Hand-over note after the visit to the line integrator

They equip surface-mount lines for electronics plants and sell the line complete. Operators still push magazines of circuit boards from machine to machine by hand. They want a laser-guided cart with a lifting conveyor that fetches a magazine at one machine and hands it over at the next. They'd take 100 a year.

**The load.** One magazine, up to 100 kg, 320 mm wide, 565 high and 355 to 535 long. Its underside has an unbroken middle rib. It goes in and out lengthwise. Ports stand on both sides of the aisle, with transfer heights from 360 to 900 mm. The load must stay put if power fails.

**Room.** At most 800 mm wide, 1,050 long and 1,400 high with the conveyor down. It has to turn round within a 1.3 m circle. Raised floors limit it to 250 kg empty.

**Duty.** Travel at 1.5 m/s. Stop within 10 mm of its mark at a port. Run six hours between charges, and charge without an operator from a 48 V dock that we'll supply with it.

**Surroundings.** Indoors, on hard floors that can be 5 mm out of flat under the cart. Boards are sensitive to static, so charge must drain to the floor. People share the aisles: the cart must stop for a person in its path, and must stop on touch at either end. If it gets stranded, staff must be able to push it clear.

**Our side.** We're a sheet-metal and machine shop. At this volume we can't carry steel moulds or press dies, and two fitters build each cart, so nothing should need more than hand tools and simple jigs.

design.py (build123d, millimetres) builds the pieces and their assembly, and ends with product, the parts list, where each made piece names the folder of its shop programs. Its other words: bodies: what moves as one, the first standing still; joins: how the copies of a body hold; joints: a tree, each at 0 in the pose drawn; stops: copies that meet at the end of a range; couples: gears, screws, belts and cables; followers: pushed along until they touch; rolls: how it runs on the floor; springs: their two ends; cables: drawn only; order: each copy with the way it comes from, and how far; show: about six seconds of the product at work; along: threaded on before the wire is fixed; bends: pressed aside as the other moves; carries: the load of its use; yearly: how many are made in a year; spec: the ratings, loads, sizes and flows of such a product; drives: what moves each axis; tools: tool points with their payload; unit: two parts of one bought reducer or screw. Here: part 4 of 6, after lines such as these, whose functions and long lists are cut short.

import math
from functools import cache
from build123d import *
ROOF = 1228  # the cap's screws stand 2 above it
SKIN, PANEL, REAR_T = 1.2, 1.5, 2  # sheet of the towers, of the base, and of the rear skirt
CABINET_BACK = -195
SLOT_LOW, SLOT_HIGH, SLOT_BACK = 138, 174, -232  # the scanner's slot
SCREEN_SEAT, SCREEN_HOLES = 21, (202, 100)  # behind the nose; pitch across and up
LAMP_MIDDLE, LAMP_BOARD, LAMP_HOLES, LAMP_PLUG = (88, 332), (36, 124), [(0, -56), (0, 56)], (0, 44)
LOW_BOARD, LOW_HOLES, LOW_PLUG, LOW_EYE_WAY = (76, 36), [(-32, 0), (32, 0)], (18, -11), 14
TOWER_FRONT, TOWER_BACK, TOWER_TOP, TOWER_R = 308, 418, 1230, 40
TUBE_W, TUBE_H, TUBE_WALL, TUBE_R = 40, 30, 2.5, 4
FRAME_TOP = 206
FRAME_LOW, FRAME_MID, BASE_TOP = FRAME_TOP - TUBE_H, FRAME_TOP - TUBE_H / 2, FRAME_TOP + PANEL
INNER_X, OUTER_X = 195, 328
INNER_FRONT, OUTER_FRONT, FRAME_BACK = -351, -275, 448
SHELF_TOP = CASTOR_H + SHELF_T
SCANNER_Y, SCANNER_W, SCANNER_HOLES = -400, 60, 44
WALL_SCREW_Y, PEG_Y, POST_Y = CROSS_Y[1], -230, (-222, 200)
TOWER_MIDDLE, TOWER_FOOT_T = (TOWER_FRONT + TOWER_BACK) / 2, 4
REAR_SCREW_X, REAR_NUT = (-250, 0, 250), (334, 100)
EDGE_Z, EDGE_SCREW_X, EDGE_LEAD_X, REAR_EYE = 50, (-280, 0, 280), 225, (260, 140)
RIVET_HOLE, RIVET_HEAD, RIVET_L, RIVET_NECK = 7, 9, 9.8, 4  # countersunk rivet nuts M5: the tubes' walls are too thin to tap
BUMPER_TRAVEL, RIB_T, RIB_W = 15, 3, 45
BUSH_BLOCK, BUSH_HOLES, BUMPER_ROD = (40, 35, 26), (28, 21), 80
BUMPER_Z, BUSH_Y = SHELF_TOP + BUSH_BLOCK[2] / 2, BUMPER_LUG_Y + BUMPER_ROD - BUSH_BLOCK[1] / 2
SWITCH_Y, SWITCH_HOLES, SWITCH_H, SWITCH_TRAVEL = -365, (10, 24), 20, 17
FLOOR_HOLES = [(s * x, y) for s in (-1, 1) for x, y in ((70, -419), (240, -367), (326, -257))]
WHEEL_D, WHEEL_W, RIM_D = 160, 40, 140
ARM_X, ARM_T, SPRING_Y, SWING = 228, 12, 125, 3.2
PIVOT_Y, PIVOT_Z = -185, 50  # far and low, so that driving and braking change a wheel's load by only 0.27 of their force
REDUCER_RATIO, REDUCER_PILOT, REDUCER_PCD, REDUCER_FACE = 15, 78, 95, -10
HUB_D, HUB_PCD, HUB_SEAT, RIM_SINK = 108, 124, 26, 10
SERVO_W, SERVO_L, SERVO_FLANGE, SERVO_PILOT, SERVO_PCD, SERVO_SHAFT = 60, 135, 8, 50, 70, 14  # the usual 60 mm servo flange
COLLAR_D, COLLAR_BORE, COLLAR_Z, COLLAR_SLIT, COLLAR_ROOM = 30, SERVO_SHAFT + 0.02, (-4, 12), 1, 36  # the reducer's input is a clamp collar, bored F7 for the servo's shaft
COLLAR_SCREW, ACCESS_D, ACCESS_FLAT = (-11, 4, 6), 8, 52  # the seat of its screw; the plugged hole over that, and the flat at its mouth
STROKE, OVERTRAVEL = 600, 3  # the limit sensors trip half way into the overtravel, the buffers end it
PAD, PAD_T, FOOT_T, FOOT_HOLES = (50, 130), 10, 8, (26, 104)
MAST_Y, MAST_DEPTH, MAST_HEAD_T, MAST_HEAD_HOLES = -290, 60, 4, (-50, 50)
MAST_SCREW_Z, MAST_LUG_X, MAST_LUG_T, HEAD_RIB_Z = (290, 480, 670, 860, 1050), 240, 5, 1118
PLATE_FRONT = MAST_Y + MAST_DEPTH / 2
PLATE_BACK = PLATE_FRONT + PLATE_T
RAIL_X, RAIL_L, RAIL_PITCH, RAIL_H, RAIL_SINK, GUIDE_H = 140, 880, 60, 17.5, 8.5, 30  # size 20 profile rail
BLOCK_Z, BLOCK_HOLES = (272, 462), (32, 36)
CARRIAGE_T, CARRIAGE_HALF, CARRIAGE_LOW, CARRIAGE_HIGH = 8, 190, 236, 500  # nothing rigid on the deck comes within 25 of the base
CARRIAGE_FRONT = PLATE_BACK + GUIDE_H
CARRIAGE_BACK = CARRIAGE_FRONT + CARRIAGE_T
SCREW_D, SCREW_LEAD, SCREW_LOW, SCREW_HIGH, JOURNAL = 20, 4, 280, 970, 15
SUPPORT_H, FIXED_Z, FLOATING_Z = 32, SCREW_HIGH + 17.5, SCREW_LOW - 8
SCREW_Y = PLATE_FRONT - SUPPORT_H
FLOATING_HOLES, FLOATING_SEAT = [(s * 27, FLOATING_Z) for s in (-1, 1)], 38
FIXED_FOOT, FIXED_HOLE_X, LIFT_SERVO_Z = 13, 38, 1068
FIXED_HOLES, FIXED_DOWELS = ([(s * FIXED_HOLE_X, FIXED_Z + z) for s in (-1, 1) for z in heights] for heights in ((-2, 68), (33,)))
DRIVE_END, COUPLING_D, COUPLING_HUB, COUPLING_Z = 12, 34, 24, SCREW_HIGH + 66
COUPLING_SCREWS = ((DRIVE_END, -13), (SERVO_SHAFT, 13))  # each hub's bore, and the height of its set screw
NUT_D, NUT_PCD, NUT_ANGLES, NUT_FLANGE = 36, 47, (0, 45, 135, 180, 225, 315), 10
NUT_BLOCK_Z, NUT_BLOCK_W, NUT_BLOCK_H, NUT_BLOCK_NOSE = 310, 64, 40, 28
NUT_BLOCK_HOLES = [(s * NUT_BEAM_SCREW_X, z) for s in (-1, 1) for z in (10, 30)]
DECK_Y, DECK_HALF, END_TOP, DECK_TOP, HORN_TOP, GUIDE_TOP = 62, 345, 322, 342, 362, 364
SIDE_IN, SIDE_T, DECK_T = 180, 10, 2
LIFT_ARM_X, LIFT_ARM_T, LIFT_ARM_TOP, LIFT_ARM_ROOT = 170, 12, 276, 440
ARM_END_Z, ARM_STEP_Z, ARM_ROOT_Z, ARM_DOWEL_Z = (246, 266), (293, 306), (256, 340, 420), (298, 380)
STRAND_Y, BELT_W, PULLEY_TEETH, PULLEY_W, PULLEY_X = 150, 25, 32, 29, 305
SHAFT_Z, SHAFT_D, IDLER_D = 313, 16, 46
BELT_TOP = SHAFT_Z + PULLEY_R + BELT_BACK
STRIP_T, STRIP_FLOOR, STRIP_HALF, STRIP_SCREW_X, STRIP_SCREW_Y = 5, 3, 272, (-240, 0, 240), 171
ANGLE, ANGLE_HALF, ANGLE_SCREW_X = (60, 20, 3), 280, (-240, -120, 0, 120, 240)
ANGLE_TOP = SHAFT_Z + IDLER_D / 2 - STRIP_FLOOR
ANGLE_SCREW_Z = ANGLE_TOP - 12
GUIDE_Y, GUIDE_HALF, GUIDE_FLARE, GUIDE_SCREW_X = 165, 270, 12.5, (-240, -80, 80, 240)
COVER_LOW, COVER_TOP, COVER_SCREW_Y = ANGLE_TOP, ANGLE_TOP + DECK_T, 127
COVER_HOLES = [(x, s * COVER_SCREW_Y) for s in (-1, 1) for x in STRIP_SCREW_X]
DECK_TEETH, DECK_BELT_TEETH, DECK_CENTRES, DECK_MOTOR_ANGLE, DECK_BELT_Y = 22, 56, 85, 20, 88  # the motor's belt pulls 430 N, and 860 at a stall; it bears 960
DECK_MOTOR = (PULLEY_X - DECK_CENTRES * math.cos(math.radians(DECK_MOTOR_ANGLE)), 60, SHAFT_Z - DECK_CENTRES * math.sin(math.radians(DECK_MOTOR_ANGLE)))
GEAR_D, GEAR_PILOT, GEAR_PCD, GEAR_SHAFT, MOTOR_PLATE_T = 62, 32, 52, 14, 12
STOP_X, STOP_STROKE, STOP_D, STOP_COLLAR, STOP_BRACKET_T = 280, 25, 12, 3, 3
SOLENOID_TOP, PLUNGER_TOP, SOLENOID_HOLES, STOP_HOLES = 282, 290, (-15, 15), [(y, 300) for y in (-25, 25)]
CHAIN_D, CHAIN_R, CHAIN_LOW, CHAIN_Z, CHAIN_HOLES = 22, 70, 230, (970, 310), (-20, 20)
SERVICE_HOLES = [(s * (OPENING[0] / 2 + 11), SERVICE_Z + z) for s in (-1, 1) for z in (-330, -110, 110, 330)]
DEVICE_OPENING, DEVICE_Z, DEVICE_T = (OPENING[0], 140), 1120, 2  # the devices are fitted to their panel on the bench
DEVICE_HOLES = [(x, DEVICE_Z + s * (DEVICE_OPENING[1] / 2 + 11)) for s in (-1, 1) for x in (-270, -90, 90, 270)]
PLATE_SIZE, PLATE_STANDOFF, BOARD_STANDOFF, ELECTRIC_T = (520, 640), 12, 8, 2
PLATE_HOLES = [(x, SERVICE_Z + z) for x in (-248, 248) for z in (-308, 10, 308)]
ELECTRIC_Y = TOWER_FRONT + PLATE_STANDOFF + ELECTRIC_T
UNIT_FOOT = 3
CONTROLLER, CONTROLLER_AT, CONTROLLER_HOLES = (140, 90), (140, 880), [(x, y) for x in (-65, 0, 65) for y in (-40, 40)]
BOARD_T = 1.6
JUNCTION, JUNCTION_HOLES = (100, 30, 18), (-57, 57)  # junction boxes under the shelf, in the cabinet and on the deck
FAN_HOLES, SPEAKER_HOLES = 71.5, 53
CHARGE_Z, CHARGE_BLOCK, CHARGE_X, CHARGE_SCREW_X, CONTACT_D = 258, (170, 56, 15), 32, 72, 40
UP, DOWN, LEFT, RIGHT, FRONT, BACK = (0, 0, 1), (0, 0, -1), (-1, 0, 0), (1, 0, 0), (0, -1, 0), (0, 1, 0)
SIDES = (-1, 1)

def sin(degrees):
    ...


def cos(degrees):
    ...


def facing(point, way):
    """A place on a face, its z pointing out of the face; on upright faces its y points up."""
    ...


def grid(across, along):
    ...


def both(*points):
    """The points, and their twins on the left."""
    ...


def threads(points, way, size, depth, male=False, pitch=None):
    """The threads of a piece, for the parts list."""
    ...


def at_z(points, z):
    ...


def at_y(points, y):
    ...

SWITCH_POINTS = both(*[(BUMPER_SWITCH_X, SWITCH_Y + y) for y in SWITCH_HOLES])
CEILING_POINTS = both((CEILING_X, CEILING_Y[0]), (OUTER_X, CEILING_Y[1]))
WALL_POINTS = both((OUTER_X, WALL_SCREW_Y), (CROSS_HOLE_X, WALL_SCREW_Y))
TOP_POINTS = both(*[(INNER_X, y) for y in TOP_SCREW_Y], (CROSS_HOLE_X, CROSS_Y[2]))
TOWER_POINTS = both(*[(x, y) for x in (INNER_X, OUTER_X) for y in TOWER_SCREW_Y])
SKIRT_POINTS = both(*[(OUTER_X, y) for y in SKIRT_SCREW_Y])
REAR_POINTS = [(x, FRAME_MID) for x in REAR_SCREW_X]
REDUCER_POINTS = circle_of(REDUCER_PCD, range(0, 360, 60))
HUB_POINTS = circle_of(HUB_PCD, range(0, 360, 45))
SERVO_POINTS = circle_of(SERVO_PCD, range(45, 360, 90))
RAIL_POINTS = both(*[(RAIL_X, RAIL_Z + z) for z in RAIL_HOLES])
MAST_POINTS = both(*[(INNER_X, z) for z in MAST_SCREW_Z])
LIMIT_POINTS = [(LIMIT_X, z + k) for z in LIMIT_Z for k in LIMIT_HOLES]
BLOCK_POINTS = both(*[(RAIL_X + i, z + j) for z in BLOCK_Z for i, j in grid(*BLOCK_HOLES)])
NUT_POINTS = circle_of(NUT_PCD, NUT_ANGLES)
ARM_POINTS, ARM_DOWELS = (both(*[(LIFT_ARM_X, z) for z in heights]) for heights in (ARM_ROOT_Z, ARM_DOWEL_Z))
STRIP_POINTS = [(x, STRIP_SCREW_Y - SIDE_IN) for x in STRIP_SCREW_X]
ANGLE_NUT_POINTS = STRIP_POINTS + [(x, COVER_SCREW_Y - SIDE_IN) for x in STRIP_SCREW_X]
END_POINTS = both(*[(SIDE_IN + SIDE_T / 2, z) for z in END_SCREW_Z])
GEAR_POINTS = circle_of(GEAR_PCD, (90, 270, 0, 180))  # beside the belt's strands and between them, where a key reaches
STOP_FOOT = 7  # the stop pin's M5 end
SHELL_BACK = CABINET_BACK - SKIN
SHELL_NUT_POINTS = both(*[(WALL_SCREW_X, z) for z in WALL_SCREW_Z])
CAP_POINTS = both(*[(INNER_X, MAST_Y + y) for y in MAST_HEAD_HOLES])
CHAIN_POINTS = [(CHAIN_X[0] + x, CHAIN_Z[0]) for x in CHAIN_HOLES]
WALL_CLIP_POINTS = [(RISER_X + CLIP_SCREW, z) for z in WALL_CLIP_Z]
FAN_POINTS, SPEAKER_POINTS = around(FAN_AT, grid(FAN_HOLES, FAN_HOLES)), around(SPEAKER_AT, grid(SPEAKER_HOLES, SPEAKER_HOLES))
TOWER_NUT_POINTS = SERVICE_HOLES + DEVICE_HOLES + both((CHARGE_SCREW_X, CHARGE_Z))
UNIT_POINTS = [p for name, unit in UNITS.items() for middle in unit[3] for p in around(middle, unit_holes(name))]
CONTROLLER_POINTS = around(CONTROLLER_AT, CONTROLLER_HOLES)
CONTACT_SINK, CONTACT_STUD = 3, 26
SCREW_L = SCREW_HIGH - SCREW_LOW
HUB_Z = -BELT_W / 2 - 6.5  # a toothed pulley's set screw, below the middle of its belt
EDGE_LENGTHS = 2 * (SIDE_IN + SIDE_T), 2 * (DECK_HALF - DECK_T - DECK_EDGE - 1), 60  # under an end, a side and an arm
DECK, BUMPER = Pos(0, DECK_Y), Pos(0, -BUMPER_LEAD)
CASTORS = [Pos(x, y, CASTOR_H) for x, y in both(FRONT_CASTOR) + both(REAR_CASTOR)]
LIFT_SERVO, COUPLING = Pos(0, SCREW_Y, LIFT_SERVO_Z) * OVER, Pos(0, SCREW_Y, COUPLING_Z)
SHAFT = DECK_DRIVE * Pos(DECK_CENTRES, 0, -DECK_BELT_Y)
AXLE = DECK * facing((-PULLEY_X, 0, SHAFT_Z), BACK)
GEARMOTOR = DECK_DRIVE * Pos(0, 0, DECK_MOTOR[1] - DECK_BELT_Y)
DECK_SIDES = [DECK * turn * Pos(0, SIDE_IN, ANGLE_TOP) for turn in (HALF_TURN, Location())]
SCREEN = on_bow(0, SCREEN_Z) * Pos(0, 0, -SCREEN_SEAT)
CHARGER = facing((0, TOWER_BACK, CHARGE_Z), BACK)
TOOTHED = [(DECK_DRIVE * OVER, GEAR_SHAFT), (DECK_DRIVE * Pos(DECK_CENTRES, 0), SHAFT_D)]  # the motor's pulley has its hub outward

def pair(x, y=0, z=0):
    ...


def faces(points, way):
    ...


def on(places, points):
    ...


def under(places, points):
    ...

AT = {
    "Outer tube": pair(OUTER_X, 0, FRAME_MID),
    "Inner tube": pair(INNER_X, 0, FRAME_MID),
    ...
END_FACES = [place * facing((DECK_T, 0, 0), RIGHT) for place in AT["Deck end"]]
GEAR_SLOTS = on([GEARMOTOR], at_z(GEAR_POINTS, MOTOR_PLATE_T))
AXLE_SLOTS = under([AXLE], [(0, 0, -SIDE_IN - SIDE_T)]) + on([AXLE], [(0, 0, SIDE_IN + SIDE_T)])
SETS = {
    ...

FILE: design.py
    "bumper switches": ("Cap screw M4x25", faces(at_z(SWITCH_POINTS, SHELF_TOP + SWITCH_H), UP)),
    **{f"{name} box": ("Button screw M4x8", on([box], [(x, 0, UNIT_FOOT) for x in JUNCTION_HOLES])) for name, box in zip(("nose", "mast", "deck"), AT["Junction box"])},
    "slot floor": ("Button screw M3x6", on([BUMPER], at_z(FLOOR_HOLES, SLOT_LOW))),
    "low boards": ("Tapping screw 9.5", under(AT["Low lamp board"], LOW_HOLES)),
    "ceiling nuts": ("Clinch nut M5", faces(at_z(CEILING_POINTS, SLOT_HIGH), DOWN)),
    "ceiling": ("Cap screw M5x8", faces(at_z(CEILING_POINTS, FRAME_LOW + TUBE_WALL), UP)),
    "base top": ("Button screw M5x12", faces(at_z(TOP_POINTS, BASE_TOP), UP)),
    "skirts": ("Button screw M5x12", faces(at_z(SKIRT_POINTS, BASE_TOP), UP)),
    "skirt nuts": ("Clinch nut M5", faces(at_y(both(REAR_NUT), FRAME_BACK - PANEL), FRONT)),
    "rear skirt": ("Button screw M5x12", faces(at_y(REAR_POINTS, FRAME_BACK + REAR_T), BACK)),
    "skirt corners": ("Button screw M5x8", faces(at_y(both(REAR_NUT), FRAME_BACK + REAR_T), BACK)),
    "switch edge": ("Button screw M5x8", faces([(x, FRAME_BACK, EDGE_Z) for x in EDGE_SCREW_X], FRONT)),
    "mast feet": ("Cap screw M8x16", on(AT["Mast foot"], at_z(grid(*FOOT_HOLES), FOOT_T))),
    "lift plate": ("Cap screw M8x12", faces(at_y(MAST_POINTS, PLATE_FRONT - TUBE_WALL), FRONT)),
    "rails": ("Cap screw M5x20", faces(at_y(RAIL_POINTS, PLATE_BACK + RAIL_H - RAIL_SINK), BACK)),
    "fixed support": ("Cap screw M8x25", faces(at_y(FIXED_HOLES, PLATE_FRONT - FIXED_FOOT), FRONT)),
    "floating support": ("Cap screw M5x40", faces(at_y(FLOATING_HOLES, PLATE_FRONT - FLOATING_SEAT + 6.5), FRONT)),
    "ball nut": ("Cap screw M6x20", under(AT["Ball nut"], at_z(NUT_POINTS, -NUT_FLANGE))),
    "lift servo": ("Cap screw M5x20", under([LIFT_SERVO], at_z(SERVO_POINTS, -SERVO_FLANGE))),
    "coupling": ("Set screw M4x5", [COUPLING * facing((0, -bore / 2 - 5, z), FRONT) for bore, z in COUPLING_SCREWS]),
    **{name: ("Set screw M4x5", [place * facing((0, bore / 2 + 5, HUB_Z), BACK)]) for name, (place, bore) in zip(("gearmotor pulley", "shaft pulley"), TOOTHED)},
    "limit sensors": ("Cap screw M4x16", faces(at_y(LIMIT_POINTS, PLATE_BACK + 6), BACK)),
    "blocks": ("Cap screw M5x14", faces(at_y(BLOCK_POINTS, CARRIAGE_BACK), BACK)),
    "nut block": ("Cap screw M6x20", faces([(x, CARRIAGE_BACK, NUT_BLOCK_Z + z) for x, z in NUT_BLOCK_HOLES], BACK)),
    "arms": ("Cap screw M6x20", faces(at_y(ARM_POINTS, CARRIAGE_FRONT), FRONT)),
    "front side": ("Cap screw M6x20", faces(both(*[(LIFT_ARM_X, DECK_Y - SIDE_IN, z) for z in ARM_STEP_Z]), BACK)),
    "rear side": ("Cap screw M6x20", faces(both(*[(LIFT_ARM_X, DECK_Y + SIDE_IN + SIDE_T, z) for z in ARM_END_Z]), BACK)),
    **{f"{name} angle": ("Cap screw M5x12", [place * facing((x, -ANGLE[2], ANGLE_SCREW_Z - ANGLE_TOP), FRONT) for x in ANGLE_SCREW_X]) for name, place in zip(("front", "rear"), AT["Belt angle"])},
    **{f"{name} angle nuts": ("Clinch nut M4", under([place], at_z(ANGLE_NUT_POINTS, -ANGLE[2]))) for name, place in zip(("front", "rear"), DECK_SIDES)},
    **{f"{name} strip": ("Button screw M4x10", on([place], at_z(STRIP_POINTS, STRIP_T))) for name, place in zip(("front", "rear"), DECK_SIDES)},
    "drive pulleys": ("Set screw M4x5", [place * facing((0, SHAFT_D / 2 + 5, HUB_Z), BACK) for place in AT["Drive pulley"]]),
    "axle washers": ("Large washer M8", AXLE_SLOTS),
    "axle": ("Cap screw M8x20", on(AXLE_SLOTS, [(0, 0, 2)])),
    "gearmotor washers": ("Washer M5", GEAR_SLOTS),
    "gearmotor": ("Cap screw M5x20", on(GEAR_SLOTS, [(0, 0, 1)])),
    "deck motor plate": ("Cap screw M6x25", faces([(LIFT_ARM_X - LIFT_ARM_T / 2, DECK_Y + DECK_MOTOR[1] + MOTOR_PLATE_T / 2, z) for z in ARM_END_Z], LEFT)),
    "solenoids": ("Button screw M4x8", on(AT["Solenoid"], [(0, y, STOP_BRACKET_T) for y in SOLENOID_HOLES])),
    "bracket nuts": ("Clinch nut M4", under(END_FACES, at_z(STOP_HOLES, -DECK_T - STOP_BRACKET_T))),
    "stop brackets": ("Button screw M4x8", on(END_FACES, STOP_HOLES)),
    "deck ends": ("Button screw M4x10", on(END_FACES, END_POINTS)),
    "deck cover": ("Button screw M4x8", on([DECK], at_z(COVER_HOLES, COVER_TOP))),
    "guides": ("Button screw M4x10", on(AT["Side guide"], [(x, SIDE_IN + SIDE_T / 2 - GUIDE_Y, DECK_T) for x in GUIDE_SCREW_X])),
    "shell nuts": ("Clinch nut M4", faces(at_y(SHELL_NUT_POINTS, SHELL_BACK - SKIN), FRONT)),
    "corner boards": ("Tapping screw 9.5", under(AT["Corner lamp board"], LAMP_HOLES)),
    "screen": ("Tapping screw 9.5", under([SCREEN], at_z(grid(*SCREEN_HOLES), -1.5))),
    "pegs": ("Cap screw M5x12", pair(OUTER_X, PEG_Y, FRAME_TOP)),
    "shell head": ("Button screw M5x8", pair(MAST_LUG_X, MAST_Y, HEAD_RIB_Z + RIB_T)),

    "wall foot": ("Button screw M5x12", faces(at_z(WALL_POINTS, BASE_TOP + SKIN), UP)),
    "wall": ("Button screw M4x6", faces(at_y(SHELL_NUT_POINTS, CABINET_BACK), BACK)),
    "wall nuts": ("Clinch nut M4", faces(at_y(CHAIN_POINTS, CABINET_BACK - SKIN), FRONT)),
    "wall clip nuts": ("Clinch nut M5", faces(at_y(WALL_CLIP_POINTS, CABINET_BACK - SKIN), FRONT)),
    "wall chain": ("Button screw M4x8", on(AT["Chain bracket"][:1], [(x, 0, UNIT_FOOT) for x in CHAIN_HOLES])),
    "deck chain": ("Button screw M4x10", on(AT["Chain bracket"][1:], [(x, 0, UNIT_FOOT) for x in CHAIN_HOLES])),
    "cap": ("Button screw M4x8", faces(at_z(CAP_POINTS, ROOF), UP)),
    "tower nuts": ("Clinch nut M4", faces(at_y(TOWER_NUT_POINTS, TOWER_BACK - SKIN), FRONT)),
    "tower standoffs": ("Standoff M4x12", faces(at_y(PLATE_HOLES, TOWER_FRONT), BACK)),
    "tower": ("Button screw M5x16", faces(at_z(TOWER_POINTS, BASE_TOP + TOWER_FOOT_T), UP)),
    "fan": ("Button screw M4x10", faces(at_y(FAN_POINTS, TOWER_BACK + DEVICE_T), BACK)),
    "speaker": ("Button screw M4x8", faces(at_y(SPEAKER_POINTS, TOWER_BACK + DEVICE_T), BACK)),
    "device panel": ("Button screw M4x8", faces(at_y(DEVICE_HOLES, TOWER_BACK + DEVICE_T), BACK)),
    "contact washers": ("Large washer M8", under([CHARGER], both((CHARGE_X, 0)))),
    "contact nuts": ("Brass nut M8", under([CHARGER], both((CHARGE_X, 0, -2)))),
    "lug nuts": ("Thin nut M8", under([CHARGER], both((CHARGE_X, 0, -8.8)))),  # the cable's lug lies between the two nuts
    "charge block": ("Cap screw M4x20", on([CHARGER], both((CHARGE_SCREW_X, 0, CHARGE_BLOCK[2])))),
    "board standoffs": ("Standoff M3x8", faces(at_y(CONTROLLER_POINTS, ELECTRIC_Y - ELECTRIC_T), BACK)),
    "controller": ("Button screw M3x6", on(AT["Controller board"], at_z(CONTROLLER_HOLES, BOARD_T))),
    "unit nuts": ("Clinch nut M4", faces(at_y(UNIT_POINTS, ELECTRIC_Y - ELECTRIC_T), FRONT)),
    "units": ("Button screw M4x8", faces(at_y(UNIT_POINTS, ELECTRIC_Y + UNIT_FOOT), BACK)),
    "electrical plate": ("Button screw M4x8", faces(at_y(PLATE_HOLES, ELECTRIC_Y), BACK)),
    "service cover": ("Button screw M4x6", faces(at_y(SERVICE_HOLES, TOWER_BACK + SKIN), BACK)),
}
NAMES = {}
for job, (piece, places) in SETS.items():
    before = len(AT.setdefault(piece, []))
    AT[piece] = AT[piece] + places
    NAMES[job] = [f"{piece}-{before + k + 1}" for k in range(len(places))]


def every(*pieces):
    return [f"{piece}-{k + 1}" for piece in pieces for k in range(len(AT[piece]))]


def nth(k, *pieces):
    return [f"{piece}-{k}" for piece in pieces]


def fixings(*jobs):
    return [name for job in jobs for name in NAMES[job]]


def place_of(copy):
    piece, _, k = copy.rpartition("-")
    return AT[piece][int(k) - 1]


def spot(place, *point):
    return [round(v, 3) for v in (place * Pos(*point or (0, 0, 0))).position]


def put(copies, way, travel):
    return {"put": [copies] if isinstance(copies, str) else copies, "from": list(way), "travel": travel}


def first(*copies):
    return {"put": list(copies)}


def along(copies, travel, sign=1):
    """Steps for copies that each come in along their own z."""
    ways = {}
    for copy in copies:
        ways.setdefault(tuple(round(sign * v, 5) + 0 for v in Plane(place_of(copy)).z_dir), []).append(copy)
    return [put(names, way, travel) for way, names in ways.items()]


def screw(job, travel=30, only=slice(None)):
    return along(NAMES[job][only], travel)


def reach(copies, *moves):
    """Steps for copies that come in round a corner; the moves are those on the right, from the place outward."""
    sides = [(s, [copy for copy in copies if place_of(copy).position.X * s > 0]) for s in SIDES]
    return [{"put": names, "path": [[s * x, y, z] for x, y, z in moves]} for s, names in sides if names]


def group(name, *steps):
    return {"group": name, "steps": [s for step in steps for s in (step if isinstance(step, list) else [step])]}


def joined(kind, ones, others):
    """Joins each of the ones to its partner, or all of them to one copy."""
    return [[a, b, kind] for a, b in zip(ones, [others] * len(ones) if isinstance(others, str) else others)]


def made(material, finish, *names):
    return {name: {"folder": name.lower().replace(" ", "_"), "material": material, "finish": finish} for name in names}


def unit(name, **parts):
    """The parts of one bought unit: material, finish, grams, and its threads if it has any."""
    return {part.replace("_", " "): {"bought": name, "material": v[0], "finish": v[1], "grams": v[2], **({"threads": v[3]} if v[3:] else {})} for part, v in parts.items()}


def hinge(name, on_body, moves, at, axis, **more):
    return {"name": name, "type": "hinge", "on": on_body, "moves": moves, "at": list(at), "axis": list(axis), **more}


def slide(name, on_body, moves, at, axis, travel, **more):
    return {"name": name, "type": "slide", "on": on_body, "moves": moves, "at": list(at), "axis": list(axis), "range": [0, travel], **more}


def spring(copy, sizes, bodies):
    place = place_of(copy)
    return {"copy": copy, "from": [bodies[0], spot(place)], "to": [bodies[1], spot(place, 0, 0, sizes["fitted_length"])]}


STEEL, SHEET, ALUMINIUM = "mild steel S235", "steel DC01", "aluminium 6061-T6"
WHITE, ORANGE, GREY, DARK, BLACK = "#f4f4f2 paint", "#f25a2e paint", "#8c8e90 paint", "#3a3a3c paint", "#141414 paint"
ORIGIN = [(0, 0, 0)]
PAIRS = (("left", -1, 1), ("right", 1, 2))
CASTOR_NAMES = ("front left", "front right", "rear left", "rear right")

PIECES = {
    **made(STEEL, BLACK, "Outer tube", "Inner tube", "Cross tube", "Link tube", "Rear tube", "Front shelf", "Shelf gusset", "Skirt post", "Castor bracket", "Battery tray", "Mast pad", "Ballast bar"),
    **made(STEEL, DARK, "Drive carrier", "Pivot lug", "Swing arm", "Spring seat", "Pivot tube", "Mast foot", "Upright", "Mast head", "Mast lug", "Carriage plate", "Lift arm"),
    **made(SHEET, WHITE, "Fascia", "Slot strip", "Slot ceiling", "Front shell", "Back wall", "Wall rib"),
    **made(STEEL, WHITE, "Fascia rib", "Bumper lug", "Shell foot rib", "Shell head rib"),
    **made(SHEET, GREY, "Base top", "Left skirt", "Right skirt", "Rear skirt"),
    **made(SHEET, ORANGE, "Tower wrap", "Tower front", "Tower back", "Service cover", "Device panel"),
    **made(STEEL, ORANGE, "Tower foot"),
    **made(SHEET, DARK, "Deck end", "Insert"),
    **made(STEEL, "zinc steel", "Stop bracket", "Switch backing", "Ballast sleeve"),
    **made("galvanised steel DX51D", "zinc steel", "Electrical plate"),
    **made("stainless steel 304", "#c8c8c8 stainless steel", "Side guide"),
    **made("aluminium 5052-H32", "aluminium", "Deck cover"),
    **made(ALUMINIUM, "aluminium", "Lift plate", "Nut block", "Front side plate", "Rear side plate", "Deck motor plate", "Belt angle", "Idler pulley", "Idler spacer"),
    **made(ALUMINIUM, "#3a3a3c anodised aluminium", "Rim"),
    **made("steel C45", "blackened steel", "Pivot pin", "Spring rod", "Drive shaft", "Idler axle"),
    **made("alloy steel 42CrMo4", "blackened steel", "Stop pin"),
    **made("copper", "copper", "Charge contact"),
    **made("acetal (POM)", "black plastic", "Charge block"),
    **made("acetal (POM)", "white plastic", "Wear strip"),
    **made("ABS", "#f4f4f2 plastic", "Cap"),
    **made("ABS", "#050505 plastic", "Slot floor"),
    **made("acrylic", "#3c3c3e plastic", "Band", "Button plate"),
    **made("resin", "#ffffff plastic", "Left corner lens", "Right corner lens", "Low lens"),
    **made("PA12", "#1c2230 plastic", "Screen bezel"),
    **made("spring steel", "blackened steel", "Wheel spring"),
    **made("stainless steel 304", "stainless steel", "Bumper spring", "Stop spring"),
    **made("FR4", "green", "Controller board", "Corner lamp board", "Low lamp board"),
    **{name: {"bought": f"{standard} {name.split()[-1]}"} for kind, standard in (("Cap screw", "ISO4762"), ("Button screw", "ISO7380"), ("Washer", "ISO7089"), ("Set screw", "ISO4026"), ("Lock nut", "ISO7040"), ("Clinch nut", "CLINCH"), ("Standoff", "STANDOFF")) for name in AT if name.startswith(kind)},
    "Tapping screw 9.5": {"bought": "TAPPING 2.9x9.5"},
    "Dowel": {"bought": "ISO2338 6x12"},
    "Brass nut M8": {"bought": "ISO4032 M8", "finish": "brass"},
    "Thin nut M8": {"bought": "ISO4035 M8", "finish": "brass"},
    **unit("countersunk rivet nut M5, knurled, grip 1.5 to 3", Rivet_nut_M5=("steel", "zinc steel", 1.7, threads([(0, 0, -RIVET_NECK)], UP, 5, RIVET_L - RIVET_NECK))),
    **unit("nylon cable clip 15 with M5 eye", Cable_clip=("PA6", "black plastic", 1.6)),
    **{name: {"bought": "BEARING 6902"} for name in ("Bearing inner", "Bearing outer")},
    **{name: {"bought": "BEARING 6002"} for name in ("Screw bearing inner", "Screw bearing outer")},
    **unit("large washer DIN 9021 M8", Large_washer_M8=("steel", "zinc steel", 6)),
    **unit("parallel key DIN 6885 A 5 x 5 x 20", Shaft_key=("steel", "bright steel", 4)),
    **unit("shoulder screw ISO 7379 10 x 80, M8, hardened and ground", Shoulder_screw=("steel", "black steel", 64, threads(ORIGIN, DOWN, 8, 13, True))),
    **unit("panel nut M12 x 1", Eye_nut=("brass", "nickel", 3, threads(ORIGIN, DOWN, 12, 4, pitch=1)), Aerial_nut=("brass", "nickel", 3, threads(ORIGIN, DOWN, 12, 4, pitch=1))),
    **unit("panel nut M16 x 1", Sensor_nut=("brass", "nickel", 3, threads(ORIGIN, DOWN, 16, 4, pitch=1))),
    **unit("panel nut M19 x 1", Button_nut=("brass", "nickel", 4, threads(ORIGIN, DOWN, 19, 3, pitch=1))),
    **unit("panel nut M22 x 1.5", Panel_nut=("PA6", "grey plastic", 4, threads(ORIGIN, DOWN, 22, 6, pitch=1.5))),
    **unit("antistatic swivel castor 75 x 32 polyurethane on a plate 77 x 67, twin ball race, 125 kg", Castor_plate=("steel", "zinc steel", 153), Castor_fork=("steel", "zinc steel", 200), Castor_wheel=("TPU", "grey", 106)),
    **unit("servo motor 60 mm, 48 V 400 W, 1.27 N m at 3000 rpm, with 24 V spring brake of 2 N m and absolute encoder", Servo_case=("aluminium", "black paint", 1550), Servo_rotor=("steel", "bright steel", 350)),
    **unit("planetary hub reducer 15:1, 60 N m, with two wheel bearings and lip seal",
           Reducer_flange=("steel", "blackened steel", 1700, threads(at_z(SERVO_POINTS, REDUCER_FACE), DOWN, 5, 15) + threads(at_z(REDUCER_POINTS, 0), DOWN, 6, 12)),
           Reducer_hub=("steel", "blackened steel", 1900, threads(at_z(HUB_POINTS, HUB_SEAT), UP, 6, 12)),
           Reducer_input=("steel", "bright steel", 180, threads([(COLLAR_SCREW[0], -COLLAR_SLIT / 2, COLLAR_SCREW[2])], BACK, 4, 9.5))),
    **unit("ribbed plug for an 8 hole", Reducer_plug=("LDPE", "black plastic", 0.3)),
    **unit("tyre 160 x 40 on a 140 rim, polyurethane 93 Shore A", Tread=("TPU", "#d8501e rubber", 230)),
    **unit("flanged bush, sintered bronze 16 x 20 x 18", Pivot_bush=("sintered bronze", "bronze", 19)),
    **unit("housed linear ball bush SC10", Ball_bush=("aluminium", "aluminium", 92, threads(at_z(grid(*BUSH_HOLES), 0), DOWN, 5, 12))),
    **unit("profile rail and carriage 20, standard, 880 long, 17.8 kN", Rail=("bearing steel", "ground steel", 1945), Rail_block=("bearing steel", "ground steel", 300, threads(at_y(grid(*BLOCK_HOLES), GUIDE_H), BACK, 5, 7))),
    **unit("ball screw and nut 20 x 4, thread 690 long, 10 kN, drive end keyed", Ball_screw=("bearing steel", "bright steel", 1700, threads([(0, 0, SCREW_L + 40)], UP, JOURNAL, 12, True, 1)), Ball_nut=("bearing steel", "grey steel", 340)),
    **unit("fixed support with motor bracket for a 15 journal and a 60 mm servo, paired angular-contact bearings and lock nut",
           Fixed_support=("steel", "blackened steel", 1700, threads(at_z(SERVO_POINTS, LIFT_SERVO_Z - FIXED_Z), UP, 5, 14)), Fixed_support_race=("bearing steel", "bright steel", 90, threads([(0, 0, 22.5)], UP, JOURNAL, 8, pitch=1))),
    **unit("fail-safe jaw coupling 34 x 50, bores 12 and 14 with keyways, 12 N m", Lift_coupling=("aluminium", "aluminium", 100, [t for bore, z in COUPLING_SCREWS for t in threads([(0, -COUPLING_D / 2, z)], FRONT, 4, (COUPLING_D - bore) / 2)])),
    **unit("floating support for a 15 journal, centre height 32", Floating_support=("steel", "blackened steel", 360)),
    **unit("rubber buffer 15 x 10 with M5 stud", Buffer=("rubber", "black rubber", 6, threads(ORIGIN, UP, 5, 10, True))),
    **unit("timing pulley HTD 5M, 22 teeth, 25 mm belt, flanged, bore 14, keyway", Gearmotor_pulley=("aluminium", "aluminium", 65, threads([(0, 14, HUB_Z)], BACK, 4, 14 - GEAR_SHAFT / 2))),
    **unit("timing pulley HTD 5M, 22 teeth, 25 mm belt, no flanges, bore 16, keyway", Shaft_pulley=("aluminium", "aluminium", 55, threads([(0, 14, HUB_Z)], BACK, 4, 14 - SHAFT_D / 2))),
    **unit("timing pulley HTD 5M, 32 teeth, 25 mm belt, no flanges, bore 16, keyway", Drive_pulley=("aluminium", "aluminium", 125, threads([(0, 14, HUB_Z)], BACK, 4, 14 - SHAFT_D / 2))),
    **unit("timing belt round-tooth 5 mm, polyurethane with steel cords, 25 wide, endless, 280 long, 56 teeth", Deck_belt=("TPU", "black rubber", 32)),
    **unit("antistatic timing belt round-tooth 5 mm, 25 wide, 1380 long, 276 teeth faced with nylon, pin joint", Conveyor_belt=("TPU", "#1e3a2c rubber", 150)),
    **unit("brushless planetary gear motor 48 V 60 W, 50:1, 60 rpm, 8 N m, Hall sensors, with 24 V spring brake of 0.4 N m", Gearmotor_case=("steel", "black paint", 1850, threads(at_z(GEAR_POINTS, 0), UP, 5, 11)), Gearmotor_shaft=("steel", "bright steel", 120)),
    **unit("tubular pull solenoid 24 V 20 W, 25% duty, stroke 25, 8 N rising to 20 N", Solenoid=("steel", "zinc steel", 290, threads([(0, y, 0) for y in SOLENOID_HOLES], UP, 4, 8)), Plunger=("steel", "bright steel", 21, threads(ORIGIN, UP, 5, 10))),
    **unit("battery pack LiFePO4 48 V 45 Ah with fuse, protection board, thermistor and charge gauge on CAN", Battery=("steel", "#24467a paint", 25500)),
    **unit("laser scanner 270 degrees, 25 m, 24 V 4 W, two safety outputs, switched fields", Laser_scanner=("PC", "#2c2c2e plastic", 250, threads(at_z(grid(SCANNER_HOLES, SCANNER_HOLES), 0), DOWN, 4, 9))),
    **unit("ultrasonic sensor M16 x 1, 24 V 0.5 W", Ultrasonic_sensor=("ABS", "#77797c plastic", 18, threads(ORIGIN, UP, 16, 20, True, 1))),
    **unit("photoelectric sensor M12 x 1, 24 V 0.5 W", Photoelectric_eye=("ABS", "#202020 plastic", 12, threads(ORIGIN, UP, 12, 20, True, 1))),
    **unit("plunger limit switch 2 NC, 24 V 3 A, trips at 2 of its 17 mm", Bumper_switch=("PA6", "black plastic", 25), Switch_plunger=("steel", "bright steel", 5)),
    **unit("inductive limit sensor 24 V 0.3 W, 4 mm range", Limit_sensor=("ABS", "yellow plastic", 15)),
    **unit("junction box, 12 keyed sockets, 24 V 6 A", Junction_box=("PA6", "black plastic", 90)),
    **unit("open-frame touchscreen 8 inch, 12 V 6 W", Touchscreen=("glass", "#0d2f66 plastic", 650)),
    **unit("vandal-proof push button M19, momentary, 2 NO 24 V 2 A", Push_button=("stainless steel 304", "stainless steel", 25, threads(ORIGIN, UP, 19, 16, True, 1))),
    **unit("compact emergency stop switch M22, mushroom 40, latching, 2 NC 24 V 3 A", Emergency_stop_body=("PA6", "yellow plastic", 42, threads(ORIGIN, UP, 22, 13, True, 1.5)), Emergency_stop_head=("PA6", "red plastic", 14)),
    **unit("battery isolator switch 48 V 100 A, 22 mm hole", Isolator=("PA6", "black plastic", 110, threads(ORIGIN, UP, 22, 13, True, 1.5))),
    **unit("key switch M22, three positions, maintained, 4 NO 24 V 3 A", Key_switch=("PA6", "black plastic", 65, threads(ORIGIN, UP, 22, 13, True, 1.5))),
    **unit("touch-safe charging socket M22, two poles, 60 V 30 A, with cap", Charge_socket=("PA6", "black plastic", 35, threads(ORIGIN, UP, 22, 13, True, 1.5))),
    **unit("wireless puck aerial, M12 stud", Aerial=("ABS", "black plastic", 45, threads(ORIGIN, UP, 12, 14, True, 1))),
    **unit("fan 80 x 25, 24 V 2 W", Fan=("PBT-GF30", "black plastic", 85, threads(at_z(grid(FAN_HOLES, FAN_HOLES), 0), UP, 4, 25))),
    **unit("speaker 64 mm, 8 ohm 5 W", Speaker=("steel", "black paint", 130, threads(at_z(grid(SPEAKER_HOLES, SPEAKER_HOLES), 0), UP, 4, 7))),
    **unit("safety switch edge 30 x 15 in its rail, 680 long, 24 V", Switch_edge=("rubber EPDM", "black rubber", 380, threads([(x, 0, 0) for x in EDGE_SCREW_X], FRONT, 5, 9))),
    **{k: v for name, length in zip(("Deck_edge", "Deck_side_edge", "Arm_edge"), EDGE_LENGTHS)
       for k, v in unit(f"self-adhesive safety switch edge 15 x 20, {length} long, 24 V", **{name: ("rubber EPDM", "black rubber", round(0.18 * length))}).items()},
    **unit("self-adhesive brush strip 24 wide", Brush_strip=("PA6", "black plastic", 25)),
    **unit("end bracket for a round drag chain 22, with strain relief", Chain_bracket=("PA6", "black plastic", 16)),
    **unit("open grommet for a 28 hole in 1.5 sheet", Top_grommet=("rubber EPDM", "black rubber", 3)),
    **unit("open grommet for a 20 hole in 5 plate", Shelf_grommet=("rubber EPDM", "black rubber", 3)),
    **unit("blind grommet for a 14 hole in 1.5 sheet", Blind_grommet=("rubber EPDM", "black rubber", 1)),
    **unit("grommet edging for 1.5 sheet, 760 long", Middle_edging=("rubber EPDM", "black rubber", 20)),
    **unit("grommet edging for 1.5 sheet, 270 long", Side_edging=("rubber EPDM", "black rubber", 7)),
    **unit("ribbed plug for tube 40 x 30 x 2.5", Tube_plug=("LDPE", "black plastic", 4)),
    **unit("antistatic magazine for 50 boards, 400 x 320 x 565", Magazine=("PP", "#2a2a2c plastic", 5500)),
    **{k: v for name, amps in (("Main_fuse", 60), ("Charge_fuse", 30), ("Supply_fuse", 15)) for k, v in unit(f"fuse holder 58 V with {amps} A fuse", **{name: ("PA6", "black plastic", 70)}).items()},
    **unit("fuse block 58 V with cover, four ways: three of 20 A, one of 5 A", Drive_fuses=("PA6", "black plastic", 110)),
    **unit("fuse block 24 V with cover, four ways of 4 A", Control_fuses=("PA6", "black plastic", 110)),
    **unit("reserve battery NiMH 24 V 0.8 Ah with charger", Reserve_battery=("PA6", "black plastic", 450)),
    **unit("contactor 48 V 100 A, coil 24 V 4 W", Contactor=("PA6", "grey plastic", 260)),
    **unit("busbar 150 A with cover", Busbar=("PA6", "black plastic", 140)),
    **unit("servo drive 48 V 15 A, 35 A peak, CAN, brake and encoder outputs, safe torque off", Servo_drive=("aluminium", "black paint", 420)),
    **unit("brushless motor drive 48 V 2.5 A, 5 A peak, with 24 V brake output", Conveyor_drive=("aluminium", "black paint", 190)),
    **unit("configurable safety relay 24 V 6 W, eight two-channel inputs with manual or automatic reset, two speed monitors, instant and delayed outputs", Safety_relay=("PA6", "yellow plastic", 280)),
    **unit("DC converter 48 V to 24 V 300 W", Converter_24_V=("aluminium", "aluminium", 620)),
    **unit("DC converter 48 V to 12 V 100 W", Converter_12_V=("aluminium", "aluminium", 280)),
    **unit("fanless computer 12 V 30 W with wireless link", Computer=("aluminium", "grey paint", 1200)),
}
for name in ("Deck belt", "Conveyor belt", "Brush strip"):
    PIECES[name]["flexible"] = True
PIECES["Magazine"]["prop"] = True
PIECES["Rivet nut M5"]["set"] = True
PIECES["Charge contact"]["threads"] = threads(ORIGIN, DOWN, 8, CONTACT_STUD - 10, True)
PIECES["Stop pin"]["threads"] = threads(ORIGIN, DOWN, 5, STOP_FOOT - 2, True)

BODIES = {
    "frame": ["Front shelf-1"],
    **{f"{side} swing arm": [*nth(k, "Swing arm", "Spring seat", "Pivot tube", "Reducer flange", "Reducer plug", "Servo case"), *every("Pivot bush")[2 * k - 2:2 * k], *fixings(f"{side} reducer", f"{side} servo")] for side, _, k in PAIRS},
    **{f"{side} wheel": [*nth(k, "Reducer hub", "Rim", "Tread"), *fixings(f"{side} rim")] for side, _, k in PAIRS},
    **{f"{side} rotor": [*nth(k, "Servo rotor", "Reducer input"), *fixings(f"{side} collar")] for side, _, k in PAIRS},
    **{f"{name} castor {part}": [f"Castor {part}-{k + 1}"] for k, name in enumerate(CASTOR_NAMES) for part in ("fork", "wheel")},
    "bumper": [*every("Fascia", "Fascia rib", "Bumper lug", "Slot floor", "Insert", "Low lens", "Low lamp board", "Ultrasonic sensor", "Sensor nut", "Shoulder screw"), *every("Photoelectric eye")[:2], *every("Eye nut")[:2], *fixings("slot floor", "low boards")],
    **{f"{side} switch plunger": nth(k, "Switch plunger") for side, _, k in PAIRS},
    "lift screw": [*every("Ball screw", "Fixed support race", "Screw bearing inner", "Lift coupling"), "Servo rotor-3", *fixings("coupling")],
    "deck": [*every("Carriage plate", "Lift arm", "Rail block", "Ball nut", "Nut block", "Front side plate", "Rear side plate", "Belt angle", "Wear strip", "Side guide", "Deck end", "Deck edge", "Deck side edge", "Arm edge",
                    "Deck cover", "Deck belt", "Gearmotor case", "Deck motor plate", "Idler axle", "Idler spacer", "Conveyor belt", "Stop bracket", "Solenoid", "Stop spring"),
             *every("Bearing outer")[:2], *every("Bearing inner")[2:], *every("Photoelectric eye")[2:6], *every("Eye nut")[2:6], "Junction box-3", "Chain bracket-2",
             *fixings("ball nut", "blocks", "nut block", "arms", "arm dowels", "front side", "rear side", "front angle", "rear angle", "front strip", "rear strip", "axle", "gearmotor", "deck motor plate", "solenoids", "stop brackets", "deck ends",
                      "deck cover", "guides", "deck box", "deck chain", "deck clips", "deck clip screws", "front angle nuts", "rear angle nuts", "axle washers", "gearmotor washers", "bracket nuts")],
    "drive shaft": [*every("Drive shaft", "Shaft key", "Drive pulley", "Shaft pulley"), *every("Bearing inner")[:2], *fixings("drive pulleys", "shaft pulley")],
    "gearmotor shaft": [*every("Gearmotor shaft", "Gearmotor pulley"), *fixings("gearmotor pulley")],
    **{f"{name} idler": [f"Idler pulley-{k}", *every("Bearing outer")[2 * k:2 * k + 2]] for k, name in ((1, "front"), (2, "rear"))},
    **{f"{side} stop": nth(k, "Plunger", "Stop pin") for side, _, k in PAIRS},
    "load": ["Magazine-1"],
}


def tube_under(nut):
    """The frame's tube in which a rivet nut sits."""
    x, y, _ = place_of(nut).position
    if abs(x) > OUTER_X - TUBE_W / 2:
        return f"Outer tube-{1 + (x > 0)}"
    if y > FRAME_BACK - TUBE_W:
        return "Rear tube-1"
    return f"Inner tube-{1 + (x > 0)}" if abs(x) > INNER_X - TUBE_W / 2 else f"Cross tube-{2 + (y > 0)}"


JOINS = [
    # MIG fillets in the frame, carrier, swing arms and uprights
    *joined("weld", every("Outer tube", "Inner tube"), "Rear tube-1"),
    *[[cross, inner, "weld"] for cross in every("Cross tube") for inner in every("Inner tube")],
    *joined("weld", every("Link tube"), every("Inner tube") * 2), *joined("weld", every("Link tube"), every("Outer tube") * 2),
    *joined("weld", ["Cross tube-1", "Link tube-1", "Link tube-2", *every("Shelf gusset")], "Front shelf-1"),
    *joined("weld", every("Skirt post"), every("Outer tube") * 2), *joined("weld", every("Castor bracket") * 2, every("Inner tube", "Outer tube")),
    *joined("weld", every("Inner tube"), "Battery tray-1"), *joined("weld", every("Mast pad"), every("Inner tube")),
    *joined("weld", every("Pivot lug"), "Drive carrier-1"), *joined("weld", every("Spring seat", "Pivot tube"), every("Swing arm") * 2),
    *joined("weld", every("Mast foot", "Mast head", "Mast lug"), every("Upright") * 3),
    # TIG stitches on the covers
    *joined("weld", every("Fascia", "Bumper lug"), "Fascia rib-1"), ["Insert-1", "Fascia-1", "weld"], ["Slot ceiling-1", "Slot strip-1", "weld"],
    *joined("weld", every("Shell foot rib", "Shell head rib"), "Front shell-1"), *joined("weld", every("Tower front", "Tower back"), "Tower wrap-1"),
    *[[foot, panel, "weld"] for foot in every("Tower foot") for panel in every("Tower wrap", "Tower front", "Tower back")], *joined("weld", every("Wall rib"), "Back wall-1"),
    # Trim, lenses, brushes and edges are bonded with elastic acrylic tape, whose thickness isn't drawn
    *joined("glue", every("Low lens"), "Insert-1"), *joined("glue", every("Brush strip"), "Back wall-1"),
    *joined("glue", every("Deck edge", "Deck side edge", "Arm edge"), every("Deck end", "Front side plate", "Rear side plate", "Lift arm")),
    *joined("glue", every("Band", "Button plate", "Screen bezel", "Left corner lens", "Right corner lens"), "Front shell-1"),
    *joined("glue", every("Tread"), every("Rim")),  # a wheel maker casts the tread onto the primed rim
    *joined("clamp", every("Reducer input"), every("Servo rotor")),  # the collar's screw, class 12.9 with a locking patch, is tightened to 4.5 N m once the servo's flange is tight
    *joined("press", every("Reducer plug"), every("Reducer flange")),
    *joined("press", every("Pivot bush"), ["Pivot tube-1"] * 2 + ["Pivot tube-2"] * 2),
    *joined("press", NAMES["carrier dowels"], "Drive carrier-1"), *joined("press", fixings("mast dowels", "rail dowels"), "Lift plate-1"), *joined("press", NAMES["arm dowels"], "Carriage plate-1"),
    *joined("snap", every("Top grommet", "Blind grommet", "Middle edging", "Side edging"), "Base top-1"), *joined("snap", every("Shelf grommet"), "Front shelf-1"),
    *joined("press", every("Tube plug"), ["Outer tube-1", "Inner tube-1", "Outer tube-2", "Inner tube-2"]), *joined("press", fixings("wall nuts", "wall clip nuts"), "Back wall-1"),
    # Of each bearing, only the ring that turns is tight
    *joined("press", every("Bearing outer")[2:], ["Idler pulley-1"] * 2 + ["Idler pulley-2"] * 2), *joined("press", every("Bearing inner")[:2], "Drive shaft-1"), ["Screw bearing inner-1", "Ball screw-1", "press"],
    # Nuts and standoffs in sheet and tube
    *[[nut, tube_under(nut), "crimp"] for nut in NAMES["frame nuts"]], *joined("press", NAMES["tray nuts"], "Battery tray-1"), *joined("press", NAMES["unit nuts"], "Electrical plate-1"),
    *joined("press", NAMES["front angle nuts"], "Belt angle-1"), *joined("press", NAMES["rear angle nuts"], "Belt angle-2"),
    *joined("press", NAMES["bracket nuts"], ["Stop bracket-1"] * 2 + ["Stop bracket-2"] * 2),
    *joined("press", NAMES["ceiling nuts"], "Slot ceiling-1"), *joined("press", NAMES["skirt nuts"], every("Left skirt", "Right skirt")), *joined("press", NAMES["shell nuts"], "Front shell-1"),
    *joined("press", NAMES["tower nuts"], "Tower back-1"), *joined("press", NAMES["tower standoffs"], "Tower front-1"), *joined("press", NAMES["board standoffs"], "Electrical plate-1"),
]

JOINTS = [
    *[joint for side, s, k in PAIRS for joint in (
        hinge(f"{side} suspension", "frame", f"{side} swing arm", (s * ARM_X, PIVOT_Y, PIVOT_Z), RIGHT, range=[-SWING, SWING]),
        hinge(f"{side} wheel", f"{side} swing arm", f"{side} wheel", spot(place_of(f"Rim-{k}"), 0, 0, WHEEL_W / 2), RIGHT),
        hinge(f"{side} rotor", f"{side} swing arm", f"{side} rotor", spot(place_of(f"Servo rotor-{k}")), RIGHT))],
    *[joint for k, name in enumerate(CASTOR_NAMES) for joint in (
        hinge(f"{name} swivel", "frame", f"{name} castor fork", spot(CASTORS[k]), UP),
        hinge(f"{name} castor", f"{name} castor fork", f"{name} castor wheel", spot(AT["Castor wheel"][k]), RIGHT))],
    slide("bumper", "frame", "bumper", (0, BUSH_Y, BUMPER_Z), BACK, BUMPER_TRAVEL),
    *[slide(f"{side} bumper switch", "frame", f"{side} switch plunger", spot(place_of(f"Switch plunger-{k}")), BACK, BUMPER_TRAVEL) for side, _, k in PAIRS],
    slide("lift", "frame", "deck", (0, CARRIAGE_FRONT, NUT_BLOCK_Z), UP, STROKE, range=[-OVERTRAVEL, STROKE + OVERTRAVEL]),
    hinge("lift screw", "frame", "lift screw", (0, SCREW_Y, FIXED_Z), UP),
    hinge("conveyor", "deck", "drive shaft", spot(SHAFT), BACK),
    hinge("conveyor motor", "deck", "gearmotor shaft", spot(GEARMOTOR), BACK),
    *[hinge(f"{name} idler", "deck", f"{name} idler", spot(AXLE, 0, 0, s * STRAND_Y), BACK) for name, s in zip(("front", "rear"), SIDES)],
    *[slide(f"{side} stop", "deck", f"{side} stop", (s * STOP_X, DECK_Y, SOLENOID_TOP), DOWN, STOP_STROKE) for side, s, _ in PAIRS],
    slide("load", "deck", "load", (0, DECK_Y, BELT_TOP), LEFT, 2 * DECK_HALF, loose=True, after={"left stop": STOP_STROKE}),  # the belts carry it off to either side by friction
]


def swing_unit(side, s, k):
    out, inward = (s, 0, 0), (-s, 0, 0)
    return [
        group(f"{side} tyre", first(f"Rim-{k}"), put(f"Tread-{k}", out, 50)),
        group(f"{side} wheel unit", first(f"Swing arm-{k}"), put(f"Pivot tube-{k}", out, 60), put(f"Spring seat-{k}", BACK, 60), along(every("Pivot bush")[2 * k - 2:2 * k], 25),
              put(nth(k, "Reducer flange", "Reducer hub", "Reducer input"), out, 30), screw(f"{side} reducer"), put(nth(k, "Servo case", "Servo rotor"), inward, 50), screw(f"{side} servo"),
              screw(f"{side} collar", 70), put(f"Reducer plug-{k}", UP, 25), put(f"@{side} tyre", out, 55), screw(f"{side} rim", 50)),
    ]


def idler(k):
    bearings = [nth(2 * k + n, "Bearing inner", "Bearing outer") for n in (1, 2)]
    return group(f"idler {k}", first(f"Idler pulley-{k}"), put(bearings[0], FRONT, 12), put(f"Idler spacer-{k + 2}", BACK, 25), put(bearings[1], BACK, 12))


def conveyor_side(name, k, inward):
    return group(f"{name} side", first(f"{name.capitalize()} side plate-1"), put(f"Belt angle-{k}", inward, 20), screw(f"{name} angle nuts", 25), screw(f"{name} angle"),
                 put(f"Wear strip-{k}", UP, 20), screw(f"{name} strip"), *([put("Junction box-3", inward, 20), screw("deck box"), put("Chain bracket-2", FRONT, 20), screw("deck chain")] if k == 1 else [put("Deck side edge-2", DOWN, 10)]))


def deck_end(side, s, k):
    two = slice(2 * k - 2, 2 * k)
    return group(f"{side} deck end", first(f"Stop bracket-{k}"), screw("bracket nuts", 10, two), put(nth(k, "Solenoid", "Plunger"), DOWN, 50), screw("solenoids", 20, two),
                 group(f"{side} end plate", first(f"Deck end-{k}"), put(f"Deck edge-{k}", DOWN, 10)), put(f"@{side} end plate", (s, 0, 0), 30), screw("stop brackets", 20, two))


RAIL_SCREWS_FIRST = sum(x < 0 or z < CARRIAGE_HIGH for x, z in RAIL_POINTS)
ORDER = group(
    "cart",
    group("base frame", first("Rear tube-1"), put(every("Inner tube"), FRONT, 20), put(every("Cross tube"), UP, 40), put(every("Link tube"), UP, 40), put("Outer tube-1", LEFT, 20), put("Outer tube-2", RIGHT, 20),
          put(every("Mast pad"), UP, 20), put(every("Castor bracket", "Skirt post"), DOWN, 20), put("Battery tray-1", DOWN, 40), put("Front shelf-1", DOWN, 20), put(every("Shelf gusset"), FRONT, 160)),
    first("@base frame"), screw("frame nuts", 15), screw("tray nuts", 10), screw("pegs", 15), screw("shelf clips", 20), screw("shelf clip screws", 15), screw("earth washer", 10), screw("earth", 15),
    put(every("Tube plug"), FRONT, 20), put(every("Shelf grommet"), UP, 130),
    [put(nth(k, "Castor plate", "Castor fork", "Castor wheel"), DOWN, 20) for k in (1, 2, 3, 4)], screw("castors"),
    reach(NAMES["castor nuts"][:8], (0, 0, 15), (0, -180, 0)), screw("castor nuts", 120, slice(8, 16)),
    *[swing_unit(*side) for side in PAIRS],
    group("drive module", first("Drive carrier-1"), put(every("Pivot lug"), DOWN, 20), screw("carrier dowels", 15), put(every("Spring rod"), DOWN, 20), screw("rod heads"), put(every("Wheel spring"), DOWN, 130),
          put("@left wheel unit", DOWN, 130), put("@right wheel unit", DOWN, 130), along(every("Pivot pin"), 100), screw("pin washers", 10), screw("pins", 20), screw("rod washers", 10), screw("rod tips", 20)),
    put("@drive module", DOWN, 180), screw("carrier", 45),     [step for k in (1, 2) for step in (group(f"ballast {k}", first(f"Ballast bar-{k}"), put([f"Ballast sleeve-{k}", f"Ballast sleeve-{k + 2}"], UP, 20)), put(f"@ballast {k}", DOWN, 120))], screw("ballast", 140), [step for name in ("carrier", "side") for step in (*screw(f"{name} clips", 20), *screw(f"{name} clip screws", 15))],
    [put(nth(k, "Bumper switch", "Switch plunger"), FRONT, 60) for k in (1, 2)], screw("bumper switches"), put("Junction box-1", DOWN, 20), screw("nose box"),
    group("front bumper", first("Fascia rib-1"), put(every("Bumper lug"), DOWN, 20), put("Fascia-1", FRONT, 230), put("Insert-1", BACK, 60),
          along(every("Low lens"), 15, -1), along(every("Photoelectric eye")[:2], 35), along(every("Eye nut")[:2], 30), along(every("Low lamp board"), 20, -1), screw("low boards", 15),
          along(every("Ultrasonic sensor"), 35), along(every("Sensor nut"), 35), put("Slot floor-1", UP, 15), screw("slot floor", 15),
          put(every("Bumper spring"), BACK, 40), put(every("Ball bush"), BACK, 40), put(every("Shoulder screw"), BACK, 90)),
    put("@front bumper", FRONT, 230), screw("ball bushes"), put("Laser scanner-1", UP, 110), screw("scanner"),
    group("strip", first("Slot ceiling-1"), put("Slot strip-1", UP, 20), screw("ceiling nuts", 10)), put("@strip", FRONT, 240), screw("ceiling", 40),
    put("Base top-1", UP, 20), put(every("Top grommet", "Blind grommet", "Middle edging", "Side edging"), UP, 10), screw("base top", 15),
    [step for side, s, k in PAIRS for step in (group(f"{side} skirt", first(f"{side.capitalize()} skirt-1"), screw("skirt nuts", 10, slice(k - 1, k))), put(f"@{side} skirt", (s, 0, 0), 50))], screw("skirts", 15),
    [group(f"{side} upright", first(f"Upright-{k}"), put(f"Mast foot-{k}", DOWN, 20), put(f"Mast head-{k}", UP, 20), put(f"Mast lug-{k}", (s, 0, 0), 20)) for side, s, k in PAIRS],
    group("ball screw", first("Ball screw-1", "Ball nut-1"), put("Nut block-1", UP, 740), screw("ball nut"), put(["Screw bearing inner-1", "Screw bearing outer-1"], DOWN, 20), put("Floating support-1", DOWN, 30),
          put(["Fixed support-1", "Fixed support race-1"], UP, 80), put("Lift coupling-1", UP, 65), put(["Servo case-3", "Servo rotor-3"], UP, 40), screw("lift servo"), screw("coupling")),
    # The mast is built on its flat plate. The right rail's lower screws stay loose until the carriage has drawn it parallel; the floating support is set by the nut
    group("mast", first("Lift plate-1"), along(NAMES["mast dowels"] + NAMES["rail dowels"], 15, -1), put(every("Rail"), BACK, 20), screw("rails", 35, slice(RAIL_SCREWS_FIRST)),
          put(every("Rail block")[:2], DOWN, 90), put(every("Rail block")[2:], UP, 700), along(every("Buffer"), 20), put("@ball screw", FRONT, 70), screw("fixed support", 80), put("Junction box-2", FRONT, 20), screw("mast box"),
          put("@left upright", FRONT, 20), put("@right upright", FRONT, 20), screw("lift plate", 80)),
    put("@mast", UP, 20), reach(NAMES["mast feet"], (0, 0, 30), (200, 0, 0)), put(every("Limit sensor"), BACK, 30), screw("limit sensors"), screw("mast clips", 20), screw("mast clip screws", 15),
    group("carriage", first("Carriage plate-1"), along(NAMES["arm dowels"], 15, -1), put(every("Lift arm"), BACK, 20), screw("arms"), put(every("Arm edge"), DOWN, 10), screw("deck clips", 20), screw("deck clip screws", 15)),
    put("@carriage", BACK, 30), screw("blocks"), screw("rails", 35, slice(RAIL_SCREWS_FIRST, None)), screw("nut block"), screw("floating support", 50),
    conveyor_side("front", 1, BACK), put("@front side", UP, 120), screw("front side"), put("Deck side edge-1", DOWN, 5),
    group("cross shaft", first("Drive shaft-1"), [put(key, (cos(DECK_MOTOR_ANGLE), 0, sin(DECK_MOTOR_ANGLE)), 10) for key in every("Shaft key")], put("Shaft pulley-1", BACK, 120), screw("shaft pulley", 20),
          put("Drive pulley-1", FRONT, 60), put("Drive pulley-2", BACK, 60), screw("drive pulleys"), put(nth(1, "Bearing inner", "Bearing outer"), FRONT, 15), put(nth(2, "Bearing inner", "Bearing outer"), BACK, 15)),
    put("@cross shaft", BACK, 30),
    idler(1), idler(2),
    group("idlers", first("Idler axle-1"), put("@idler 1", FRONT, 50), put("@idler 2", BACK, 50), put("Idler spacer-1", FRONT, 20), put("Idler spacer-2", BACK, 20)), put("@idlers", LEFT, 60), screw("axle washers", 10, slice(0, 1)), screw("axle", 25, slice(0, 1)),
    group("deck motor", first("Deck motor plate-1"), put(["Gearmotor case-1", "Gearmotor shaft-1"], FRONT, 50), screw("gearmotor washers", 30, slice(2)), screw("gearmotor", 30, slice(2)), put("Gearmotor pulley-1", BACK, 45), screw("gearmotor pulley", 30)),
    put("@deck motor", UP, 110), screw("deck motor plate"), {"put": ["Deck belt-1"], "in_place": "wound"},  # an endless belt, slipped over the shaft's free end and its flangeless pulley
    screw("gearmotor washers", 40, slice(2, 4)), screw("gearmotor", 50, slice(2, 4)),  # the motor is drawn back and clamped with the belt on
    conveyor_side("rear", 2, FRONT), put("@rear side", BACK, 60), screw("rear side"), screw("axle washers", 10, slice(1, 2)), screw("axle", 25, slice(1, 2)),
    {"put": every("Conveyor belt"), "in_place": "threaded"},  # and closed by their pin joints
    [step for side in PAIRS for step in (deck_end(*side), put(f"@{side[0]} deck end", (side[1], 0, 0), 90))], screw("deck ends", 15),
    put(every("Stop spring"), UP, 70), put(every("Stop pin"), UP, 70),
    group("deck top", first("Deck cover-1"), along(every("Photoelectric eye")[2:6], 35), along(every("Eye nut")[2:6], 35)), put("@deck top", UP, 70), screw("deck cover", 15),
    put(every("Side guide"), UP, 20), screw("guides", 15),
    group("front cover", first("Front shell-1"), put("Shell foot rib-1", DOWN, 20), put("Shell head rib-1", UP, 20), reach(NAMES["shell nuts"], (0, -10, 0), (-40, 0, 0), (0, 60, 0)), put("Band-1", FRONT, 160), put("Button plate-1", FRONT, 20),
          along(every("Left corner lens", "Right corner lens"), 20, -1), along(every("Corner lamp board"), 15, -1), screw("corner boards", 15),
          put("Screen bezel-1", BACK, 25), put("Touchscreen-1", BACK, 20), screw("screen", 15), along(every("Push button"), 40), along(every("Button nut"), 35)),
    {"put": ["@front cover"], "path": [[0, 0, 8], [0, -280, 0]]}, screw("shell head", 15),
    group("wall", first("Back wall-1"), put(every("Wall rib"), BACK, 10), screw("wall nuts", 10), screw("wall clip nuts", 10), put("Chain bracket-1", BACK, 10), screw("wall chain", 15), screw("wall clips", 20), screw("wall clip screws", 15)),
    put("@wall", UP, 1030), screw("wall foot", 15), screw("wall", 15), [put(strip, BACK, 5) for strip in every("Brush strip")],
    put(nth(1, "Emergency stop body", "Emergency stop head"), BACK, 55), along(["Switch backing-1"], 50), along(["Panel nut-1"], 50), put("Cap-1", UP, 110), screw("cap", 15),
    group("tower front", first("Tower front-1"), along(NAMES["tower standoffs"], 20, -1)), group("tower back", first("Tower back-1"), screw("tower nuts", 10)),
    group("rear tower", first("Tower wrap-1"), put("@tower front", FRONT, 30), put("@tower back", BACK, 30), put(every("Tower foot"), DOWN, 20)), put("@rear tower", UP, 20), screw("tower"),

    group("devices", first("Device panel-1"), put(every("Fan", "Speaker"), FRONT, 20), screw("fan", 15), screw("speaker", 15), put(nth(2, "Emergency stop body", "Emergency stop head"), BACK, 55),
          put(every("Isolator", "Key switch", "Charge socket", "Aerial"), BACK, 55), along([*every("Panel nut")[1:], "Aerial nut-1"], 50)),
    put("@devices", BACK, 55), screw("device panel", 15),
    group("charger", first("Charge block-1"), along(every("Charge contact"), 35), screw("contact washers", 20), screw("contact nuts", 20), screw("lug nuts", 20)), put("@charger", BACK, 30), screw("charge block"),
